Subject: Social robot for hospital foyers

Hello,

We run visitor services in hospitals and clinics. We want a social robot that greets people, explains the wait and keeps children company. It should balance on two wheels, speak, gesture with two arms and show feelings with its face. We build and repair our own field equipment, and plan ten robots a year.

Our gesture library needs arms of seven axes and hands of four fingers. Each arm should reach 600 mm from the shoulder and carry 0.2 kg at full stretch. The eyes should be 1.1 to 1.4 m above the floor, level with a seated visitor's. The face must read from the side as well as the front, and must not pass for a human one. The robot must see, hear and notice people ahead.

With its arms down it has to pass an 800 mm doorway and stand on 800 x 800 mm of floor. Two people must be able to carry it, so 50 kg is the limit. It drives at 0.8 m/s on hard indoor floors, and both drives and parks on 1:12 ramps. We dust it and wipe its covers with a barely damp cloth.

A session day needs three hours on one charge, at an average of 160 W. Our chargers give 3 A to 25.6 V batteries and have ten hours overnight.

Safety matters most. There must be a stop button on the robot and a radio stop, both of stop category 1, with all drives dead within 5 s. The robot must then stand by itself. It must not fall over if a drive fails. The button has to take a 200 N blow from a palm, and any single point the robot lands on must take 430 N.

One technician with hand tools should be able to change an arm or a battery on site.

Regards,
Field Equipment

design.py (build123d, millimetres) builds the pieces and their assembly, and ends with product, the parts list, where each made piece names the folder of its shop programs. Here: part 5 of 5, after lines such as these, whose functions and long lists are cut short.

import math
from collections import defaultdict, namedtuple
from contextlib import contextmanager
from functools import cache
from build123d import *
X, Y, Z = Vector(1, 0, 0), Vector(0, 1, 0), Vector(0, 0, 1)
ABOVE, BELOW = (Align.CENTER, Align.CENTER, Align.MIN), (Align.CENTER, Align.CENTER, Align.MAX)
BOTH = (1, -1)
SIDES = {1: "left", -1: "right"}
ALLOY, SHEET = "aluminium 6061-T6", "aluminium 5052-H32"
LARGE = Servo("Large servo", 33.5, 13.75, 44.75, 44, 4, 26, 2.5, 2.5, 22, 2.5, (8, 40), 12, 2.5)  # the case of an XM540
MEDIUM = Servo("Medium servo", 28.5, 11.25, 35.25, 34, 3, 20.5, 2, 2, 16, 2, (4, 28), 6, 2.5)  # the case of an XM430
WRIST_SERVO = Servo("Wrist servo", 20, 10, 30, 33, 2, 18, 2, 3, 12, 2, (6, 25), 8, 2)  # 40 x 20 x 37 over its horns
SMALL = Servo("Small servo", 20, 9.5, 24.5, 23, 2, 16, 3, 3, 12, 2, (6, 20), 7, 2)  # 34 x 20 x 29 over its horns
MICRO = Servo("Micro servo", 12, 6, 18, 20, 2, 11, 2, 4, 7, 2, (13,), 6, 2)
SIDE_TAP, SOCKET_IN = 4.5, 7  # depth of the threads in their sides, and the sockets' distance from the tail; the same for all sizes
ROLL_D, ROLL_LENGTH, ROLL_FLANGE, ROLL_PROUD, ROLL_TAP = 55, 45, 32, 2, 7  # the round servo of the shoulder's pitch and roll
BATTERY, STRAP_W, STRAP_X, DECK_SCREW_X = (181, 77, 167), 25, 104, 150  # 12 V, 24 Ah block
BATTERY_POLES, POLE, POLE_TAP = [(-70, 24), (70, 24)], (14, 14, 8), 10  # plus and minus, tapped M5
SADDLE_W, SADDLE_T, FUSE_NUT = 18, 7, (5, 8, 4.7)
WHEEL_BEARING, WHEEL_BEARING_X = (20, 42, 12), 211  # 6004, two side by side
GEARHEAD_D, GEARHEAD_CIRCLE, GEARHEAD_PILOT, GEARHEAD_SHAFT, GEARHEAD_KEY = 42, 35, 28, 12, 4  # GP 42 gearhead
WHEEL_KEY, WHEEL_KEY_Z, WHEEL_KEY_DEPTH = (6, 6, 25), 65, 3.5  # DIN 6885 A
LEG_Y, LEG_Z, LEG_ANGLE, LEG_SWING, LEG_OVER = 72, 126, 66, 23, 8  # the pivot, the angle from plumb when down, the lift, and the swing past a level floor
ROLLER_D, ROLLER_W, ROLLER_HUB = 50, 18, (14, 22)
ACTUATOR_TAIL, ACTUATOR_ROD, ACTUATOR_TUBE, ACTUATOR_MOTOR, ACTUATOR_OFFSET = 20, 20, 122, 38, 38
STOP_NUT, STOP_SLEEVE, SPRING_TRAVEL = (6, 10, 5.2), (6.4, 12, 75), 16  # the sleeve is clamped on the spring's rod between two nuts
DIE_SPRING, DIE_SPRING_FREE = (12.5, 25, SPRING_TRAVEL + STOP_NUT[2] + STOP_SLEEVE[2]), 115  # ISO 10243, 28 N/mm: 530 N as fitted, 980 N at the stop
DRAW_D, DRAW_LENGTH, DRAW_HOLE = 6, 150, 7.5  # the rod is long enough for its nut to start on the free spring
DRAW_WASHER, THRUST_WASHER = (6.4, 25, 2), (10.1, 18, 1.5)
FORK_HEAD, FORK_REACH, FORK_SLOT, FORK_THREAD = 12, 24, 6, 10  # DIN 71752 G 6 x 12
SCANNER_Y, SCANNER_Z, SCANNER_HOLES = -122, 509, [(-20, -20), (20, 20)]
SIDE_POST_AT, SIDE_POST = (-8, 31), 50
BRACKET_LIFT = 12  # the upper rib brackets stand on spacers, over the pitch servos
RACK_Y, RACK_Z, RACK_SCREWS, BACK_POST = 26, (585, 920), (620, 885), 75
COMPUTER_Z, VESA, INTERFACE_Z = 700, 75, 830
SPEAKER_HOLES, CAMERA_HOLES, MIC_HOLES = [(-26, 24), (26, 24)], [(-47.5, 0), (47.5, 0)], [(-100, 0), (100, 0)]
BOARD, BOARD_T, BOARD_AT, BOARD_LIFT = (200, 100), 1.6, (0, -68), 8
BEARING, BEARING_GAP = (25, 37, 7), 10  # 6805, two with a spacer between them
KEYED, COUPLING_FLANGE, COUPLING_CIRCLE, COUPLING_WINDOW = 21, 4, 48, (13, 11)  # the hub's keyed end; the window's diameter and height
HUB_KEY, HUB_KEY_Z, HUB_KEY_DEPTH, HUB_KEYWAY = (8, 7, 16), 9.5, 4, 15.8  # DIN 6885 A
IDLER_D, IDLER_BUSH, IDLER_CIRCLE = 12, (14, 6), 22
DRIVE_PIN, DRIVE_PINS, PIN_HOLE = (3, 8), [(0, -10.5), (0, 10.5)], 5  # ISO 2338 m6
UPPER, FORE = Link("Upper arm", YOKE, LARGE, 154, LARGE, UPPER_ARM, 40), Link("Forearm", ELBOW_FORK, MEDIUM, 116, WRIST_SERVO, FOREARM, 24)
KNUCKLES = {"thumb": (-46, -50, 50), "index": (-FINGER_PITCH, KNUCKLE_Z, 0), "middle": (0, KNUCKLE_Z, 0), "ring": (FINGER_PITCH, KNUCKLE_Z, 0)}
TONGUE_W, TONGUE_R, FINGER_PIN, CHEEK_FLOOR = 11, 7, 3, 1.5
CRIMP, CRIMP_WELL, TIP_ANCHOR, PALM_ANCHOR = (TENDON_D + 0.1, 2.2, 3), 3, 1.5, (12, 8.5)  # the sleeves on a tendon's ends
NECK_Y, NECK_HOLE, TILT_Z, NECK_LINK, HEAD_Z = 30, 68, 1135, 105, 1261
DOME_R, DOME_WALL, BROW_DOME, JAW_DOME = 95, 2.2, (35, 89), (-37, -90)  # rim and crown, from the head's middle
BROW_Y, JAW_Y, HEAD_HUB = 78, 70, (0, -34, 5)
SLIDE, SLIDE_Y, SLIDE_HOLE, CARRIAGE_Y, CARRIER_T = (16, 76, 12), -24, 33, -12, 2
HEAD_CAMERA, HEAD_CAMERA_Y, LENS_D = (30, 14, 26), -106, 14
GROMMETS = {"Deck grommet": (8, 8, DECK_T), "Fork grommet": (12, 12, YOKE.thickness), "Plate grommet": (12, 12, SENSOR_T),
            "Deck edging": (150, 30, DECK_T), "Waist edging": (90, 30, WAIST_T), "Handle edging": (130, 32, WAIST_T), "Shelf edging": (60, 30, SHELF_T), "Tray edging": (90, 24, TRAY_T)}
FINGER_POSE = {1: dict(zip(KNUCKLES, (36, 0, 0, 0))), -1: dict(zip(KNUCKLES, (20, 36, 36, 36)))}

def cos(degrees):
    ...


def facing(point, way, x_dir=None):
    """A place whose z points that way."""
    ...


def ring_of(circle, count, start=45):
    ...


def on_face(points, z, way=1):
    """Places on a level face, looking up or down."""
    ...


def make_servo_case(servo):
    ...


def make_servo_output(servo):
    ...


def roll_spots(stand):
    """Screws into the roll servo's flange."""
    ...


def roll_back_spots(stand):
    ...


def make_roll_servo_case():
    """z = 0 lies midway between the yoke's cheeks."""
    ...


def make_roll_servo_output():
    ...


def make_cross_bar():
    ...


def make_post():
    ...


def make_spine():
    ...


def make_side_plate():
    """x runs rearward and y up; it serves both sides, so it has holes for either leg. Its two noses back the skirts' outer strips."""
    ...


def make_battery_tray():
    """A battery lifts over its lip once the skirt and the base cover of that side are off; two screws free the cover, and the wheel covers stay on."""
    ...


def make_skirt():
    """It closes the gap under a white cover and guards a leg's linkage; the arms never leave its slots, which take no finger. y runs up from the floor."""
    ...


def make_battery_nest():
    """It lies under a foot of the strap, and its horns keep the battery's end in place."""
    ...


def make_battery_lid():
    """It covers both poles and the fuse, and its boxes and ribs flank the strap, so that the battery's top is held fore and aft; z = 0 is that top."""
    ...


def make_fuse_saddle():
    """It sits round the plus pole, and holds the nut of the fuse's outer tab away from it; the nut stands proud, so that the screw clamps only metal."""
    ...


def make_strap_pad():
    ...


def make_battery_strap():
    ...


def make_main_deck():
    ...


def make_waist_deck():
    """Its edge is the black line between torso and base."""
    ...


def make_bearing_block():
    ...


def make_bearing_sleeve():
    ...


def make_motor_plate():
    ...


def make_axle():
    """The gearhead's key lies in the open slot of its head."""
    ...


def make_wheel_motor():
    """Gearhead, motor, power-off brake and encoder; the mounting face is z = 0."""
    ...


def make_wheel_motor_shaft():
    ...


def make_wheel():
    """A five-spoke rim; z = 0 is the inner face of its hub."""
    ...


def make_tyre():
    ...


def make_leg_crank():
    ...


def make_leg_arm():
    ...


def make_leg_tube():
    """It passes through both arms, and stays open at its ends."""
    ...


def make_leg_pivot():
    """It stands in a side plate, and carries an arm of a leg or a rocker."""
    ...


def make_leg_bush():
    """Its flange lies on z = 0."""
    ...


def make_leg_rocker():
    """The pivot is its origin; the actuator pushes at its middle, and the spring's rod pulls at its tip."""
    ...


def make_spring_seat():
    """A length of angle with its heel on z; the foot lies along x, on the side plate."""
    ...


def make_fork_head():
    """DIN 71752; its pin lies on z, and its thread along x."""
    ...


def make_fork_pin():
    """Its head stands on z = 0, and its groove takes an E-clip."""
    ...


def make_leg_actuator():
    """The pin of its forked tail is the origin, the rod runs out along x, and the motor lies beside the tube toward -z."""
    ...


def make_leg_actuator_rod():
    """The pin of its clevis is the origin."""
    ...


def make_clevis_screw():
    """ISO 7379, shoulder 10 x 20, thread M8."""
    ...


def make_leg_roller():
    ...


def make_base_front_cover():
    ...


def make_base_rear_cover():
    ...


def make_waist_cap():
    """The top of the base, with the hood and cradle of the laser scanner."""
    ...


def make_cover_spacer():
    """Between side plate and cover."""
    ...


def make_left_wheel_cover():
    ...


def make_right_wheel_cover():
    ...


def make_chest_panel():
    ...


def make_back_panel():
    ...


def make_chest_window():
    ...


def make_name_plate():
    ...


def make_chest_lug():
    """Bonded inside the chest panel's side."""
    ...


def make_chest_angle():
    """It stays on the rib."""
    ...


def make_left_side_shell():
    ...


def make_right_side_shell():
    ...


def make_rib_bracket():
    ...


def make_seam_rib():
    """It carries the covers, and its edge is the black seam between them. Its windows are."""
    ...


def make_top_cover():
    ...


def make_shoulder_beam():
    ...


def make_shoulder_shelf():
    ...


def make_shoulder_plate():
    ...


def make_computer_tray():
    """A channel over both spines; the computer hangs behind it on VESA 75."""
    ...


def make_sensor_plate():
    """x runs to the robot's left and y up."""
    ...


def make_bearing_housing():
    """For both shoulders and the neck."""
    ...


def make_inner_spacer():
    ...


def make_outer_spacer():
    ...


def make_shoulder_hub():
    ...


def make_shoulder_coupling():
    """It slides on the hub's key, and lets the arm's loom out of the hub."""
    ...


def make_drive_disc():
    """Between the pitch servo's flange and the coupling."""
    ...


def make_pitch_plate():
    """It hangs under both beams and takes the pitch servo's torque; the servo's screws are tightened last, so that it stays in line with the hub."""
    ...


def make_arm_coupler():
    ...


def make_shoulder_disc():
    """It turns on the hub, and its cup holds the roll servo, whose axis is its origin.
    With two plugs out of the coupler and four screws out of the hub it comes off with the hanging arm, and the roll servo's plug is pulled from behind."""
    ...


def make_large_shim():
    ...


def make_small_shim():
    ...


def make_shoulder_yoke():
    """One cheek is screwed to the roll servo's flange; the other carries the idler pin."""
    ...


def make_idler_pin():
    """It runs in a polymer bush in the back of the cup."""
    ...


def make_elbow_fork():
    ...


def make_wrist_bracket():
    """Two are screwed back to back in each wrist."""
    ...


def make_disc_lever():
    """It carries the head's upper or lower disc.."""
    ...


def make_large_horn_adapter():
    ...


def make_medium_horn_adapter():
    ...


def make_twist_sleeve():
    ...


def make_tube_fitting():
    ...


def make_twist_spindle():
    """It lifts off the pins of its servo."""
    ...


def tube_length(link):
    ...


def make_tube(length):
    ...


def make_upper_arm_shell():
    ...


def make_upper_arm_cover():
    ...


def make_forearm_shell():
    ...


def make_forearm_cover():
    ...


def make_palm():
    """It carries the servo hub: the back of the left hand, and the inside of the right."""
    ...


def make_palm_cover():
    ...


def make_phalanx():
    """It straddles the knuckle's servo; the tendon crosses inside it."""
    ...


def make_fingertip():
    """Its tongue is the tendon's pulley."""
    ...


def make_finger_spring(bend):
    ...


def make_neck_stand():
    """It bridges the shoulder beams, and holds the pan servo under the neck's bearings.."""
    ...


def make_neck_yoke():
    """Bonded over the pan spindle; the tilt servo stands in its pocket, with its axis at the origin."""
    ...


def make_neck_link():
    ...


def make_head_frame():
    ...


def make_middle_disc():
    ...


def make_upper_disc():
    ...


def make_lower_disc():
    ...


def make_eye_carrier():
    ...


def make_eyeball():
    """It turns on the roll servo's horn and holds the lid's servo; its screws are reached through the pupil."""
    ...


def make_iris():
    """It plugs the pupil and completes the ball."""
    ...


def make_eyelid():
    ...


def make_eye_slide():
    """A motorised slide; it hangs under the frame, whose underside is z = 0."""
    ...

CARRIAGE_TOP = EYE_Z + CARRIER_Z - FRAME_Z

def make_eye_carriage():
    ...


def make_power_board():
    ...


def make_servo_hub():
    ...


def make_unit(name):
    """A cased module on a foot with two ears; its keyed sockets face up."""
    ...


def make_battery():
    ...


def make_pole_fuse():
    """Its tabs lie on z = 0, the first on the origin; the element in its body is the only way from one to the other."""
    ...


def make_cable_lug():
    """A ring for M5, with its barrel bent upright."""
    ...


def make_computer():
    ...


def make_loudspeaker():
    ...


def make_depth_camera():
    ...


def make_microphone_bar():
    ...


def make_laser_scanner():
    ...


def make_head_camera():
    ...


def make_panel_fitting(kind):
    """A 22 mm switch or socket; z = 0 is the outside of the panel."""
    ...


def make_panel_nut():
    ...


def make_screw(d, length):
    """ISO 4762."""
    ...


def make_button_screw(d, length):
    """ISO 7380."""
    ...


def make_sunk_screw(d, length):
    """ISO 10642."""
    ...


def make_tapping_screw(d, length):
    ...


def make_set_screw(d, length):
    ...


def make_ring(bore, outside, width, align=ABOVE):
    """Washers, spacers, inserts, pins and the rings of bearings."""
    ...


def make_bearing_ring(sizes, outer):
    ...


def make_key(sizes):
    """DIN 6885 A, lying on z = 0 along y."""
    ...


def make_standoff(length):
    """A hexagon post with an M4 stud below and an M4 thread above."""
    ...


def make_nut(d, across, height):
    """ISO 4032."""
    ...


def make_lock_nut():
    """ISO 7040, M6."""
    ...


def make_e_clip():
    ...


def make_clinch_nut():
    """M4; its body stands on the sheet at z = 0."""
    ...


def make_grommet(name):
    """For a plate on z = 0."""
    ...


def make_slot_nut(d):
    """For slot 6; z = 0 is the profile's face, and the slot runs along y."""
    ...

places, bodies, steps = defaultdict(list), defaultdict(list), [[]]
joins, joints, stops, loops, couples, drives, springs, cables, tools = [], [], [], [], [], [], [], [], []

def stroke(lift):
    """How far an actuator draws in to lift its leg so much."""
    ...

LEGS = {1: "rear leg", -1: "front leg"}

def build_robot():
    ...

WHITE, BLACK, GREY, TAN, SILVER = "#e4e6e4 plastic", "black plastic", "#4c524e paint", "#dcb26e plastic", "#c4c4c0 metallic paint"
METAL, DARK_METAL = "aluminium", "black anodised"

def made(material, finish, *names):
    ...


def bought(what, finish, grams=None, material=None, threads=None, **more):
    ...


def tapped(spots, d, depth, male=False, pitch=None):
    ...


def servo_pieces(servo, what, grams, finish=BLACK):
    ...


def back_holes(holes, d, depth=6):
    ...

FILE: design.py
def standard_screws():
    """Those that go into metal carry a locking patch."""
    kinds = {"Screw": "ISO4762", "Button screw": "ISO7380", "Sunk screw": "ISO10642", "Set screw": "ISO4026", "Tapping screw": "TAPPING"}
    return {name: {"bought": f"{kinds[kind]} {size}", "finish": "blackened steel"} for name in places for kind, _, size in [name.rpartition(" ")] if kind in kinds}

def pieces():
    wheel_motor, roller = "DC motor 24 V 150 W with planetary gearhead 26:1, power-off brake of 0.3 N m and encoder of 500 lines (RE 40, GP 42)", "polyurethane roller 50 x 18 with ball bearings, bore 8, 60 kg"
    actuator = "linear actuator 24 V 3 A, stroke 40, 500 N at 20 mm/s, self-locking screw that holds 2000 N, forked ends, with end switches and position feedback"
    wheel, slide = "wheel 320 x 50 with foamed tyre, hub 20 with keyway", "linear bus servo 6 V 1 W, 30 stroke, with guided carriage and position track"
    roll_servo = "brushless bus servo 12 to 36 V 5 A, planetary 36:1, 7 N m rated, 20 N m peak, absolute encoder, 55 x 47"
    barrel, post = tapped([Pos()], 22, 12, True, 1), lambda length: tapped([Pos()], 4, 6, True) + tapped([Pos(0, 0, length)], 4, 10)
    return {
        **made("ABS", WHITE, "Base front cover", "Base rear cover", "Chest panel", "Back panel", "Left side shell", "Right side shell"),
        **made("PA12", "#e4e6e4 paint", "Waist cap", "Top cover", "Eyeball"),
        **made("PA12", GREY, "Left wheel cover", "Right wheel cover"),
        # Black and tan nylon is dyed after sintering
        **made("PA12", BLACK, "Shoulder disc", "Upper arm shell", "Upper arm cover", "Forearm shell", "Forearm cover", "Neck stand", "Neck yoke", "Iris", "Chest lug", "Cover spacer", "Battery lid", "Fuse saddle"),
        **made("PA12", TAN, "Palm", "Palm cover", "Phalanx", "Fingertip"),
        **made("PA12", SILVER, "Upper disc", "Middle disc", "Lower disc", "Eyelid"),
        **made("acrylic", BLACK, "Chest window", "Name plate"),  # the window is a black grade that passes infrared
        **made(ALLOY, DARK_METAL, "Side plate", "Waist deck", "Seam rib", "Neck link", "Head frame", "Tube fitting", "Idler pin"),
        **made(ALLOY, METAL, "Main deck", "Motor plate", "Shoulder shelf", "Shoulder plate", "Sensor plate", "Eye carrier", "Battery nest", "Pitch plate", "Drive disc", "Large horn adapter", "Medium horn adapter"),
        **made(ALLOY, METAL, "Bearing block", "Bearing sleeve", "Bearing housing", "Inner spacer", "Outer spacer", "Shoulder hub", "Shoulder coupling", "Twist spindle", "Twist sleeve", "Leg pivot", "Leg rocker", "Spring seat"),
        **made("aluminium 6063-T6", METAL, "Cross bar", "Post", "Spine", "Shoulder beam"),
        **made(SHEET, METAL, "Battery tray", "Battery strap", "Rib bracket", "Chest angle", "Computer tray", "Wrist bracket", "Disc lever"),
        **made(SHEET, DARK_METAL, "Shoulder yoke", "Elbow fork"),
        **made(SHEET, "#1a2048 paint", "Skirt"),
        **made("steel C45", "blackened steel", "Axle"),
        **made("stainless steel 304", "steel", "Large shim", "Small shim"),
        **made("structural steel S355", "black paint", "Leg crank", "Leg arm", "Leg tube"),
        **made("FR4", "green plastic", "Power board", "Servo hub"),
        **servo_pieces(LARGE, "bus servo 12 V 4.4 A, 10.6 N m, 272:1, absolute encoder, with idler (XM540 class)", 165),
        **servo_pieces(MEDIUM, "bus servo 12 V 2.3 A, 4.1 N m, 353:1, absolute encoder, with idler (XM430 class)", 82),
        **servo_pieces(WRIST_SERVO, "bus servo 12 V 2.7 A, 2.9 N m, absolute encoder, aluminium case, with idler", 60, METAL),
        **servo_pieces(SMALL, "bus servo 12 V 0.8 A, 1 N m, absolute encoder, aluminium case tapped in its sides, with idler", 23),
        **servo_pieces(MICRO, "micro bus servo 6 V 0.6 A, 0.4 N m, with idler", 13),
        "Roll servo case": bought(roll_servo, BLACK, 280, threads=tapped(roll_back_spots(0), 3, ROLL_TAP)),
        "Roll servo output": bought(roll_servo, BLACK, 30, threads=tapped(roll_spots(0), 3, ROLL_TAP)),
        "Wheel motor": bought(wheel_motor, "steel", 900, threads=tapped(on_face(ring_of(GEARHEAD_CIRCLE, 4, 0), 0), 4, 10)),
        "Wheel motor shaft": bought(wheel_motor, "steel", 45),
        "Leg actuator": bought(actuator, METAL, 640),
        "Leg actuator rod": bought(actuator, "steel", 130),
        "Wheel": bought(wheel, GREY, 700, "PA6-GF30"),
        "Tyre": bought(wheel, "dark grey rubber", 800, "rubber"),
        "Leg roller": bought(roller, "dark grey rubber", 40, "PA6"),
        "Leg roller hub": bought(roller, "steel", 18, "steel"),
        "Leg bush": bought("flanged polymer bush 10 x 12 x 6", "grey plastic", 0.5, "acetal (POM)"),
        "Clevis screw": bought("shoulder screw ISO 7379 10 x 20, M8", "blackened steel", 27, "steel", tapped([Pos(0, 0, -ACTUATOR_ROD)], 8, 13, True)),
        "Pivot washer": bought("washer ISO 7093 M5", "zinc steel", 1.4, "steel"),
        "Thrust washer": bought("polymer thrust washer 10 x 18 x 1.5", "grey plastic", 0.4, "acetal (POM)"),
        "Leg spring": bought(f"die compression spring ISO 10243 blue, 25 x 12.5, free length {DIE_SPRING_FREE}, 28 N/mm", "#28508c paint", 125, "spring steel"),
        "Draw rod": {"bought": f"ROD M{DRAW_D}x{DRAW_LENGTH}"},
        "Fork head": bought("fork head DIN 71752 G 6 x 12", "zinc steel", 15, "steel", tapped([facing((FORK_REACH, 0, 0), X)], DRAW_D, FORK_HEAD)),
        "Fork pin": bought("grooved clevis pin 6 x 15 for DIN 71752", "zinc steel", 4, "steel"),
        "Pin clip": {"bought": "DIN6799 5"},
        "Stop sleeve": bought(f"aluminium spacer 12 x 6.4 x {STOP_SLEEVE[2]}", METAL, 17, ALLOY),
        "Draw washer": bought("large plain washer 6.4 x 25 x 2", "zinc steel", 7, "steel"),
        "Lock nut M6": {"bought": "ISO7040 M6"},
        "Bracket spacer": bought(f"aluminium spacer 12 x 5.3 x {BRACKET_LIFT}", METAL, 3, ALLOY),
        "Idler bush": bought("polymer plain bush 12 x 14 x 6", "grey plastic", 0.4, "PA6"),
        "Window bush": bought("nylon bush 11.5 x 13 x 8 with rounded edges", "white plastic", 0.3, "PA6"),
        "Strap pad": bought("EPDM foam pad 20 x 25 x 4.5", "black rubber", 0.5, "foam"),
        "Tendon crimp": bought("copper stop sleeve for wire rope 0.6", "copper", 0.1, "copper"),
        "Eye slide": bought(slide, "steel", 26, threads=tapped(on_face([(0, -SLIDE_HOLE), (0, SLIDE_HOLE)], 0), 2, SIDE_TAP)),
        "Eye carriage": bought(slide, BLACK, 3, threads=tapped(on_face([(0, -4), (0, 4)], CARRIAGE_TOP), 2, 5)),
        **{f"Bearing {size} {ring} ring": {"bought": f"BEARING {size}"} for size in (6004, 6805) for ring in ("inner", "outer")},
        **{f"{link.name} tube": bought(f"carbon fibre tube 28 x 25 x {tube_length(link)}", BLACK, round(0.195 * tube_length(link)), "carbon fibre") for link in (UPPER, FORE)},
        "Battery": bought("LiFePO4 battery 12.8 V 24 Ah with protection circuit and thermistor", BLACK, 2900, threads=tapped(on_face(BATTERY_POLES, BATTERY[2] + POLE[2]), 5, POLE_TAP)),
        "Pole fuse": bought("bolt-down strip fuse ISO 8820-5 SF30, 58 V 40 A, two tabs for M5", BLACK, 4),
        "Cable lug": bought("crimp ring terminal M5 for 6 mm2, bent 90 degrees", "copper", 3, "copper"),
        "Arm coupler": bought("through connector for two keyed, latching bus plugs of three poles, 10 A", BLACK, 4),
        "Wheel driver": bought("DC servo driver 12 to 50 V, 10 A, 30 A peak, encoder input, brake output, CAN", METAL, 200),
        "Balance controller": bought("real-time controller 9 to 36 V 3 W with inertial unit, CAN and USB", BLACK, 90),
        "Servo converter": bought("DC-DC converter 18 to 36 V in, 12 V 40 A out", METAL, 480),
        "Computer converter": bought("DC-DC converter 20 to 36 V in, 19 V 5 A out", METAL, 110),
        "Leg driver": bought("two-channel motor driver 12 to 36 V 2 x 3 A, CAN, with current limit, position inputs and a stop input", BLACK, 50),
        "Stop receiver": bought("safety controller with radio stop and reset, 18 to 32 V 1 W: five inputs, three timed outputs, one signal output", BLACK, 60),
        "Bus interface": bought("USB servo bus interface with power hub, 12 V 40 A, nine fused ports of 10 A", BLACK, 90),
        "Computer": bought("small computer 12 to 24 V 65 W with fan and wireless link, VESA 75", METAL, 650, threads=back_holes(ring_of(VESA / cos(45), 4), 4)),
        "Loudspeaker": bought("boxed USB loudspeaker 5 V 3 W", BLACK, 140, threads=back_holes(SPEAKER_HOLES, 3)),
        "Depth camera": bought("USB depth camera 5 V 2.5 W", BLACK, 220, threads=back_holes(CAMERA_HOLES, 3)),
        "Microphone bar": bought("USB array of four microphones 5 V 0.5 W", BLACK, 60, threads=back_holes(MIC_HOLES, 3)),
        "Laser scanner": bought("USB laser scanner 5 V 2.5 W (URG-04LX)", BLACK, 160, threads=back_holes(SCANNER_HOLES, 3)),
        "Head camera": bought("USB camera 5 V 1 W", BLACK, 20, threads=tapped(on_face([(-9, 0), (9, 0)], -HEAD_CAMERA[2] / 2, -1), 2, SIDE_TAP)),
        "Stop button": bought("emergency stop button 22 mm, two break contacts, 24 V 2 A", "red plastic", 45, threads=barrel),
        "Isolator": bought("rotary isolator switch 22 mm, 32 V 40 A", "red plastic", 50, threads=barrel),
        "Charge socket": bought("charging socket 22 mm, three poles, 48 V 10 A", BLACK, 25, threads=barrel),
        "Panel nut": bought("panel nut M22 x 1", BLACK, 3, threads=tapped([Pos(0, 0, 5)], 22, 5, pitch=1)),
        "Back post": bought(f"hexagon post M4 x {BACK_POST}, male and female", METAL, 8, threads=post(BACK_POST)),
        "Side post": bought(f"hexagon post M4 x {SIDE_POST}, male and female", METAL, 6, threads=post(SIDE_POST)),
        **{f"Slot nut M{d}": bought(f"slot nut M{d} for slot 6, with sprung ball", "zinc steel", 2, "steel", tapped([Pos(0, 0, -0.6)], d, 4.6)) for d in (4, 5)},
        "Board spacer": bought("nylon spacer 6 x 3.2 x 8", "white plastic", 0.2, "PA6"),
        "Hub spacer": bought("nylon spacer 4.5 x 2.4 x 5", "white plastic", 0.1, "PA6"),
        "Wheel washer": bought("washer ISO 7093 M8", "zinc steel", 6, "steel"),
        "Wheel key": bought("parallel key DIN 6885 A 6 x 6 x 25", "steel", 7, "steel"),
        "Hub key": bought("parallel key DIN 6885 A 8 x 7 x 16", "steel", 7, "steel"),
        **{name: bought("torsion spring, wire 0.6, 5 coils of 6.4, legs 14, free at 215 degrees", "steel", 0.3, "spring steel", flexible=True) for name in places if name.startswith("Finger spring")},
        "Finger pin": {"bought": "ISO2338 3x20"},
        "Drive pin": {"bought": "ISO2338 3x8"},
        **{name: bought(f"slit rubber {name.split()[1]} for a hole of {length} x {width} in {plate} mm", "black rubber", round(length / 25, 1), "rubber") for name, (length, width, plate) in GROMMETS.items()},
        "Clinch nut M4": {"bought": "CLINCH M4"},
        **{f"Nut M{d}": {"bought": f"ISO4032 M{d}"} for d in (4, 5, 6, 8)},
        "Insert M4": {"bought": "INSERT M4x6"},
        **standard_screws(),
    }


def both(joint, left, right=None):
    return {f"left {joint}": left, f"right {joint}": left if right is None else right}


def grip(side, angle):
    return {f"{SIDES[side]} {finger}": angle - FINGER_POSE[side][finger] for finger in KNUCKLES}


def show():
    greet = {"left shoulder pitch": 110, "left shoulder roll": 15, "left elbow": 25, "left forearm twist": 70, "right shoulder pitch": 30, "right shoulder roll": -25, "right arm twist": 25}
    surprise = {"neck pan": 30, "neck tilt": -8, "head nod": -8, "upper disc": 18, "lower disc": 14, **both("eye slide", 28)}
    home = {f"{leg} rocker": 0 for leg in LEGS.values()}  # held there by their springs
    rest = {joint: 0 for joint in (*greet, *surprise, *home, *LEGS.values(), "right elbow", "right forearm twist", "left arm twist", *both("wrist deviation", 0), *both("wrist flexion", 0))}
    lifted = {**home, **{leg: stroke(LEG_SWING) for leg in LEGS.values()}}
    moves = [(lifted, 1.5), ({"roll": 300, **surprise, **greet}, 1.6),
             ({"left arm twist": 35, "left wrist deviation": 60, "left wrist flexion": -40, **both("eye slide", 0), **both("lid roll", 22), "lower disc": 0, "upper disc": 4}, 0.7),
             ({"left arm twist": -35, "left wrist deviation": 10, **both("blink", 78), "right elbow": -30, "right forearm twist": -85, "neck pan": -25, "head nod": 14, "neck tilt": 6}, 0.8),
             ({**grip(1, 70), **grip(-1, 70), **both("blink", 0), **both("lid roll", 0), "right wrist deviation": 25, "right wrist flexion": 20}, 0.8),
             ({**rest, **lifted, **{finger: 0 for side in BOTH for finger in grip(side, 0)}}, 1.5), (rest, 1.5)]
    return [{"move": move, "seconds": seconds} for move, seconds in moves]


def copies(name, piece):
    return [at * piece for at in places[name]]


if __name__ == "__main__":
    build_robot()
    assembly = Compound(children=[
        *copies("Side plate", make_side_plate()),  # Side plate
        *copies("Cross bar", make_cross_bar()),  # Cross bar
        *copies("Slot nut M5", make_slot_nut(5)),  # Slot nut M5
        *copies("Battery tray", make_battery_tray()),  # Battery tray
        *copies("Clinch nut M4", make_clinch_nut()),  # Clinch nut M4
        *copies("Balance controller", make_unit("Balance controller")),  # Balance controller
        *copies("Nut M4", make_nut(4, 7, 3.2)),  # Nut M4
        *copies("Bearing block", make_bearing_block()),  # Bearing block
        *copies("Bearing 6004 inner ring", make_bearing_ring(WHEEL_BEARING, False)),  # Bearing 6004 inner ring
        *copies("Bearing 6004 outer ring", make_bearing_ring(WHEEL_BEARING, True)),  # Bearing 6004 outer ring
        *copies("Bearing sleeve", make_bearing_sleeve()),  # Bearing sleeve
        *copies("Axle", make_axle()),  # Axle
        *copies("Wheel motor", make_wheel_motor()),  # Wheel motor
        *copies("Wheel motor shaft", make_wheel_motor_shaft()),  # Wheel motor shaft
        *copies("Motor plate", make_motor_plate()),  # Motor plate
        *copies("Leg tube", make_leg_tube()),  # Leg tube
        *copies("Leg crank", make_leg_crank()),  # Leg crank
        *copies("Leg arm", make_leg_arm()),  # Leg arm
        *copies("Leg bush", make_leg_bush()),  # Leg bush
        *copies("Leg roller hub", make_ring(8, *ROLLER_HUB, Align.CENTER)),  # Leg roller hub
        *copies("Leg roller", make_leg_roller()),  # Leg roller
        *copies("Nut M8", make_nut(8, 13, 6.8)),  # Nut M8
        *copies("Leg pivot", make_leg_pivot()),  # Leg pivot
        *copies("Leg actuator", make_leg_actuator()),  # Leg actuator
        *copies("Leg actuator rod", make_leg_actuator_rod()),  # Leg actuator rod
        *copies("Pivot washer", make_ring(5.3, 15, 1.2)),  # Pivot washer
        *copies("Clevis screw", make_clevis_screw()),  # Clevis screw
        *copies("Leg rocker", make_leg_rocker()),  # Leg rocker
        *copies("Thrust washer", make_ring(*THRUST_WASHER)),  # Thrust washer
        *copies("Spring seat", make_spring_seat()),  # Spring seat
        *copies("Fork head", make_fork_head()),  # Fork head
        *copies("Draw rod", make_ring(0, DRAW_D, DRAW_LENGTH, BELOW)),  # Draw rod
        *copies("Nut M6", make_nut(*STOP_NUT)),  # Nut M6
        *copies("Stop sleeve", make_ring(*STOP_SLEEVE)),  # Stop sleeve
        *copies("Leg spring", make_ring(*DIE_SPRING)),  # Leg spring
        *copies("Draw washer", make_ring(*DRAW_WASHER)),  # Draw washer
        *copies("Lock nut M6", make_lock_nut()),  # Lock nut M6
        *copies("Fork pin", make_fork_pin()),  # Fork pin
        *copies("Pin clip", make_e_clip()),  # Pin clip
        *copies("Wheel driver", make_unit("Wheel driver")),  # Wheel driver
        *copies("Main deck", make_main_deck()),  # Main deck
        *copies("Deck grommet", make_grommet("Deck grommet")),  # Deck grommet
        *copies("Deck edging", make_grommet("Deck edging")),  # Deck edging
        *copies("Post", make_post()),  # Post
        *copies("Board spacer", make_ring(3.2, 6, BOARD_LIFT)),  # Board spacer
        *copies("Power board", make_power_board()),  # Power board
        *copies("Servo converter", make_unit("Servo converter")),  # Servo converter
        *copies("Stop receiver", make_unit("Stop receiver")),  # Stop receiver
        *copies("Leg driver", make_unit("Leg driver")),  # Leg driver
        *copies("Computer converter", make_unit("Computer converter")),  # Computer converter
        *copies("Battery nest", make_battery_nest()),  # Battery nest
        *copies("Battery", make_battery()),  # Battery
        *copies("Fuse saddle", make_fuse_saddle()),  # Fuse saddle
        *copies("Nut M5", make_nut(*FUSE_NUT)),  # Nut M5
        *copies("Pole fuse", make_pole_fuse()),  # Pole fuse
        *copies("Cable lug", make_cable_lug()),  # Cable lug
        *copies("Battery lid", make_battery_lid()),  # Battery lid
        *copies("Battery strap", make_battery_strap()),  # Battery strap
        *copies("Strap pad", make_strap_pad()),  # Strap pad
        *copies("Skirt", make_skirt()),  # Skirt
        *copies("Wheel key", make_key(WHEEL_KEY)),  # Wheel key
        *copies("Wheel", make_wheel()),  # Wheel
        *copies("Tyre", make_tyre()),  # Tyre
        *copies("Wheel washer", make_ring(8.4, 24, 2)),  # Wheel washer
        *copies("Waist deck", make_waist_deck()),  # Waist deck
        *copies("Waist edging", make_grommet("Waist edging")),  # Waist edging
        *copies("Spine", make_spine()),  # Spine
        *copies("Slot nut M4", make_slot_nut(4)),  # Slot nut M4
        *copies("Waist cap", make_waist_cap()),  # Waist cap
        *copies("Laser scanner", make_laser_scanner()),  # Laser scanner
        *copies("Rib bracket", make_rib_bracket()),  # Rib bracket
        *copies("Cover spacer", make_cover_spacer()),  # Cover spacer
        *copies("Base front cover", make_base_front_cover()),  # Base front cover
        *copies("Base rear cover", make_base_rear_cover()),  # Base rear cover
        *copies("Isolator", make_panel_fitting("isolator")),  # Isolator
        *copies("Panel nut", make_panel_nut()),  # Panel nut
        *copies("Charge socket", make_panel_fitting("socket")),  # Charge socket
        *copies("Left wheel cover", make_left_wheel_cover()),  # Left wheel cover
        *copies("Right wheel cover", make_right_wheel_cover()),  # Right wheel cover
        *copies("Shoulder shelf", make_shoulder_shelf()),  # Shoulder shelf
        *copies("Shelf edging", make_grommet("Shelf edging")),  # Shelf edging
        *copies("Shoulder beam", make_shoulder_beam()),  # Shoulder beam
        *copies("Bearing housing", make_bearing_housing()),  # Bearing housing
        *copies("Bearing 6805 inner ring", make_bearing_ring(BEARING, False)),  # Bearing 6805 inner ring
        *copies("Bearing 6805 outer ring", make_bearing_ring(BEARING, True)),  # Bearing 6805 outer ring
        *copies("Inner spacer", make_inner_spacer()),  # Inner spacer
        *copies("Outer spacer", make_outer_spacer()),  # Outer spacer
        *copies("Shoulder plate", make_shoulder_plate()),  # Shoulder plate
        *copies("Shoulder hub", make_shoulder_hub()),  # Shoulder hub
        *copies("Hub key", make_key(HUB_KEY)),  # Hub key
        *copies("Roll servo case", make_roll_servo_case()),  # Roll servo case
        *copies("Roll servo output", make_roll_servo_output()),  # Roll servo output
        *copies("Drive disc", make_drive_disc()),  # Drive disc
        *copies("Shoulder coupling", make_shoulder_coupling()),  # Shoulder coupling
        *copies("Window bush", make_ring(11.5, COUPLING_WINDOW[0] - 0.05, 8, BELOW)),  # Window bush
        *copies("Pitch plate", make_pitch_plate()),  # Pitch plate
        *copies("Bracket spacer", make_ring(5.3, 12, BRACKET_LIFT)),  # Bracket spacer
        *copies("Neck stand", make_neck_stand()),  # Neck stand
        *copies("Insert M4", make_ring(4, 5, 6, BELOW)),  # Insert M4
        *copies("Medium servo case", make_servo_case(MEDIUM)),  # Medium servo case
        *copies("Medium servo output", make_servo_output(MEDIUM)),  # Medium servo output
        *copies("Medium horn adapter", make_medium_horn_adapter()),  # Medium horn adapter
        *copies("Drive pin", make_ring(0, *DRIVE_PIN)),  # Drive pin
        *copies("Twist spindle", make_twist_spindle()),  # Twist spindle
        *copies("Neck yoke", make_neck_yoke()),  # Neck yoke
        *copies("Computer tray", make_computer_tray()),  # Computer tray
        *copies("Tray edging", make_grommet("Tray edging")),  # Tray edging
        *copies("Computer", make_computer()),  # Computer
        *copies("Bus interface", make_unit("Bus interface")),  # Bus interface
        *copies("Back post", make_standoff(BACK_POST)),  # Back post
        *copies("Sensor plate", make_sensor_plate()),  # Sensor plate
        *copies("Plate grommet", make_grommet("Plate grommet")),  # Plate grommet
        *copies("Loudspeaker", make_loudspeaker()),  # Loudspeaker
        *copies("Depth camera", make_depth_camera()),  # Depth camera
        *copies("Microphone bar", make_microphone_bar()),  # Microphone bar
        *copies("Seam rib", make_seam_rib()),  # Seam rib
        *copies("Chest angle", make_chest_angle()),  # Chest angle
        *copies("Top cover", make_top_cover()),  # Top cover
        *copies("Side post", make_standoff(SIDE_POST)),  # Side post
        *copies("Left side shell", make_left_side_shell()),  # Left side shell
        *copies("Right side shell", make_right_side_shell()),  # Right side shell
        *copies("Handle edging", make_grommet("Handle edging")),  # Handle edging
        *copies("Chest panel", make_chest_panel()),  # Chest panel
        *copies("Chest window", make_chest_window()),  # Chest window
        *copies("Name plate", make_name_plate()),  # Name plate
        *copies("Chest lug", make_chest_lug()),  # Chest lug
        *copies("Back panel", make_back_panel()),  # Back panel
        *copies("Stop button", make_panel_fitting("stop")),  # Stop button
        *copies("Shoulder disc", make_shoulder_disc()),  # Shoulder disc
        *copies("Idler bush", make_ring(IDLER_D + 0.05, IDLER_BUSH[0] - 0.05, IDLER_BUSH[1])),  # Idler bush
        *copies("Arm coupler", make_arm_coupler()),  # Arm coupler
        *copies("Palm", make_palm()),  # Palm
        *copies("Servo hub", make_servo_hub()),  # Servo hub
        *copies("Phalanx", make_phalanx()),  # Phalanx
        *copies("Fingertip", make_fingertip()),  # Fingertip
        *copies("Tendon crimp", make_ring(*CRIMP)),  # Tendon crimp
        *copies("Finger spring bent 36", make_finger_spring(36)),  # Finger spring bent 36
        *copies("Finger pin", make_ring(0, FINGER_PIN, 20)),  # Finger pin
        *copies("Micro servo case", make_servo_case(MICRO)),  # Micro servo case
        *copies("Micro servo output", make_servo_output(MICRO)),  # Micro servo output
        *copies("Finger spring bent 0", make_finger_spring(0)),  # Finger spring bent 0
        *copies("Wrist servo case", make_servo_case(WRIST_SERVO)),  # Wrist servo case
        *copies("Wrist servo output", make_servo_output(WRIST_SERVO)),  # Wrist servo output
        *copies("Palm cover", make_palm_cover()),  # Palm cover
        *copies("Wrist bracket", make_wrist_bracket()),  # Wrist bracket
        *copies("Small shim", make_small_shim()),  # Small shim
        *copies("Forearm shell", make_forearm_shell()),  # Forearm shell
        *copies("Twist sleeve", make_twist_sleeve()),  # Twist sleeve
        *copies("Forearm tube", make_tube(tube_length(FORE))),  # Forearm tube
        *copies("Tube fitting", make_tube_fitting()),  # Tube fitting
        *copies("Elbow fork", make_elbow_fork()),  # Elbow fork
        *copies("Fork grommet", make_grommet("Fork grommet")),  # Fork grommet
        *copies("Forearm cover", make_forearm_cover()),  # Forearm cover
        *copies("Large servo case", make_servo_case(LARGE)),  # Large servo case
        *copies("Large servo output", make_servo_output(LARGE)),  # Large servo output
        *copies("Large shim", make_large_shim()),  # Large shim
        *copies("Upper arm shell", make_upper_arm_shell()),  # Upper arm shell
        *copies("Large horn adapter", make_large_horn_adapter()),  # Large horn adapter
        *copies("Upper arm tube", make_tube(tube_length(UPPER))),  # Upper arm tube
        *copies("Shoulder yoke", make_shoulder_yoke()),  # Shoulder yoke
        *copies("Upper arm cover", make_upper_arm_cover()),  # Upper arm cover
        *copies("Idler pin", make_idler_pin()),  # Idler pin
        *copies("Finger spring bent 20", make_finger_spring(20)),  # Finger spring bent 20
        *copies("Middle disc", make_middle_disc()),  # Middle disc
        *copies("Head camera", make_head_camera()),  # Head camera
        *copies("Head frame", make_head_frame()),  # Head frame
        *copies("Neck link", make_neck_link()),  # Neck link
        *copies("Small servo case", make_servo_case(SMALL)),  # Small servo case
        *copies("Small servo output", make_servo_output(SMALL)),  # Small servo output
        *copies("Disc lever", make_disc_lever()),  # Disc lever
        *copies("Hub spacer", make_ring(2.4, 4.5, HEAD_HUB[2])),  # Hub spacer
        *copies("Eye slide", make_eye_slide()),  # Eye slide
        *copies("Eye carriage", make_eye_carriage()),  # Eye carriage
        *copies("Eyeball", make_eyeball()),  # Eyeball
        *copies("Iris", make_iris()),  # Iris
        *copies("Eyelid", make_eyelid()),  # Eyelid
        *copies("Eye carrier", make_eye_carrier()),  # Eye carrier
        *copies("Upper disc", make_upper_disc()),  # Upper disc
        *copies("Lower disc", make_lower_disc()),  # Lower disc
        *copies("Button screw M2.5x6", make_button_screw(2.5, 6)),  # Button screw M2.5x6
        *copies("Button screw M3x6", make_button_screw(3, 6)),  # Button screw M3x6
        *copies("Button screw M4x8", make_button_screw(4, 8)),  # Button screw M4x8
        *copies("Button screw M4x12", make_button_screw(4, 12)),  # Button screw M4x12
        *copies("Button screw M5x10", make_button_screw(5, 10)),  # Button screw M5x10
        *copies("Button screw M8x16", make_button_screw(8, 16)),  # Button screw M8x16
        *copies("Button screw M8x35", make_button_screw(8, 35)),  # Button screw M8x35
        *copies("Screw M2x5", make_screw(2, 5)),  # Screw M2x5
        *copies("Screw M2x6", make_screw(2, 6)),  # Screw M2x6
        *copies("Screw M2x10", make_screw(2, 10)),  # Screw M2x10
        *copies("Screw M2.5x6", make_screw(2.5, 6)),  # Screw M2.5x6
        *copies("Screw M2.5x8", make_screw(2.5, 8)),  # Screw M2.5x8
        *copies("Screw M3x8", make_screw(3, 8)),  # Screw M3x8
        *copies("Screw M3x10", make_screw(3, 10)),  # Screw M3x10
        *copies("Screw M3x14", make_screw(3, 14)),  # Screw M3x14
        *copies("Screw M4x6", make_screw(4, 6)),  # Screw M4x6
        *copies("Screw M4x8", make_screw(4, 8)),  # Screw M4x8
        *copies("Screw M4x10", make_screw(4, 10)),  # Screw M4x10
        *copies("Screw M4x12", make_screw(4, 12)),  # Screw M4x12
        *copies("Screw M4x14", make_screw(4, 14)),  # Screw M4x14
        *copies("Screw M4x16", make_screw(4, 16)),  # Screw M4x16
        *copies("Screw M4x30", make_screw(4, 30)),  # Screw M4x30
        *copies("Screw M5x8", make_screw(5, 8)),  # Screw M5x8
        *copies("Screw M5x10", make_screw(5, 10)),  # Screw M5x10
        *copies("Screw M5x12", make_screw(5, 12)),  # Screw M5x12
        *copies("Screw M5x16", make_screw(5, 16)),  # Screw M5x16
        *copies("Screw M5x20", make_screw(5, 20)),  # Screw M5x20
        *copies("Screw M5x22", make_screw(5, 22)),  # Screw M5x22
        *copies("Screw M6x20", make_screw(6, 20)),  # Screw M6x20
        *copies("Set screw M4x5", make_set_screw(4, 5)),  # Set screw M4x5
        *copies("Sunk screw M2x6", make_sunk_screw(2, 6)),  # Sunk screw M2x6
        *copies("Sunk screw M2.5x6", make_sunk_screw(2.5, 6)),  # Sunk screw M2.5x6
        *copies("Sunk screw M3x10", make_sunk_screw(3, 10)),  # Sunk screw M3x10
        *copies("Sunk screw M4x12", make_sunk_screw(4, 12)),  # Sunk screw M4x12
        *copies("Sunk screw M5x12", make_sunk_screw(5, 12)),  # Sunk screw M5x12
        *copies("Sunk screw M6x20", make_sunk_screw(6, 20)),  # Sunk screw M6x20
        *copies("Tapping screw 2.2x6.5", make_tapping_screw(2.2, 6.5)),  # Tapping screw 2.2x6.5
        *copies("Tapping screw 2.9x13", make_tapping_screw(2.9, 13)),  # Tapping screw 2.9x13
    ])

    product = {
        "name": "FLASH balancing social robot",
        "yearly": 10,
        "pieces": pieces(),
        "bodies": bodies,
        "joins": joins,
        "joints": joints,
        "stops": stops,

        "loops": loops,
        "couples": couples,
        "springs": springs,
        "drives": drives,
        "tools": tools,
        "balances": True,
        "rolls": {"along": -Y, "wheels": [["left wheel", "Tyre-1"], ["right wheel", "Tyre-2"]]},
        # Rails
        #   25.6 V (22 to 29.2), 30 A: two blocks in series, each with its cut-out and a 40 A strip fuse between its plus pole and the lead; 5 mm cores to the power board, and from it to the isolator and back.
        #     Ahead of the isolator: the charging socket, 3 A, through a diode and a 5 A fuse; so the robot charges overnight switched off, and the socket's poles are dead.
        #     Behind the isolator and the main fuse: computer converter 2.9 A, balance controller 0.15 A, stop circuit 0.3 A, each behind its own fuse.
        #   25.6 V behind the stop relays K1 and K2 in series: the wheel drivers (15 A each) and the servo converter (25 A), 6 mm pairs; the leg driver (7.5 A), 4 mm.
        #   19 V, 5 A: computer converter, by a 4 mm pair to the computer.
        #   12 V, 40 A: servo converter, by the 7 mm pair to the bus interface, whose nine ports are fused at 10 A. It bears one arm stalled (28 A) while the other arm (7 A) and the head work.
        #   6 V, 3 A: the servo hub in each palm (2.4 A peak) and in the head (2.75 A peak).  5 V, 0.9 A a port: the computer's USB.
        # Motors, encoders and inputs
        #   Wheel motors, 18 A peak (8 A from the battery at 1 m/s), and their encoders: the wheel driver of that side, a 5 mm and a 3 mm cable; CAN from the balance controller, 3 mm.
        #   Wheel brakes, 24 V 0.25 A to release: the brake output of that driver, 3 mm. Springs close them when the robot has parked, and whenever K1, K2 or the isolator opens.
        #   Leg actuators, 3 A peak, with end switches and position feedback; their screws hold them: the leg driver, a 4 mm cable each; CAN from the balance controller, 3 mm.
        #     Going down they are held to 1.1 A, which is 60 N at the rollers. In the last 20 mm of stroke, from 30 over a level floor to 30 under it, that current means landed, and the leg stays.
        #     Higher up it means an obstacle: the leg waits there and tries again, and in a stop it never draws back. Lifting, they are held to 0.6 A, 30 N, and go back down if they meet anything.
        #   Every servo has its driver and encoder inside. Each port feeds a trunk of 0.75 mm2 cores, sleeved in braid through the joints. The trunk is spliced through behind each plug
        #     and never passes through a servo, so that a plug carries only its own servo's current. Four ports an arm: shoulder pitch, 5 A peak, and shoulder roll, 5 A, 3 mm each;
        #     arm twist and elbow, 8.8 A, and forearm twist, both wrist servos and the palm's hub, 9 A, flat 2 mm each. These two part at the coupler on the shoulder.
        #     The three leads to a shoulder are threaded from the torso outward, one by one, with their plugs of 10 x 5 ahead; the larger plugs stay at the bus interface.
        #     Pan, tilt, nod, the two discs (1.6 A on one plug) and the head's hub, 10 A with all stalled: the ninth port, 3 mm to the neck and then flat 2 mm.
        #   Finger and lid servos, 0.6 A peak, and eye slides, 0.17 A: their hub, a 1.2 mm lead each.
        #   Laser scanner, depth camera, microphones, loudspeaker, bus interface and balance controller: the computer's USB, 3 mm; head camera, flat 2 mm, with a plug of 10 x 5 at the camera.
        #   The only fan is inside the computer. The 0.6 mm steel cables are the fingers' tendons.
        # Stop, of category 1
        #   The button's two contacts (4 mm cable) and the radio act on the stop receiver (5 mm). It signals the leg driver at once (3 mm), and that tells the controller: the robot halts in 1 s,
        #   sets its legs down in 1.5 s (2 s on a ramp), and meanwhile lowers its arms until the hands lie by the wheel covers.
        #   After 3.5 s the receiver drops K1 and K2, whatever the controller does: every drive is dead, and the wheels' brakes are shut.
        #   It starts again only on the handset's reset key, and not while the charger's plug bridges the socket's third pole (3 mm). It first tries K1, K2 and K3 for a welded contact (3 mm),
        #   then closes K2, charges the drives' capacitors through K3 and 3.3 ohm, and closes K1.
        "cables": cables,
        "order": steps[0],
        "show": show(),
        "spec": {"grams": 39100,
                 "size": [None, None, HEAD_Z + BROW_DOME[1]], "volts": 25.6, "watts": 160, "run_hours": 3,
                 "loads": [{"on": "Stop button-1", "newtons": 200, "way": -Y}, {"on": "Leg roller hub-1", "newtons": 430, "way": Z}]},  # a palm's blow; the whole weight on one roller
    }
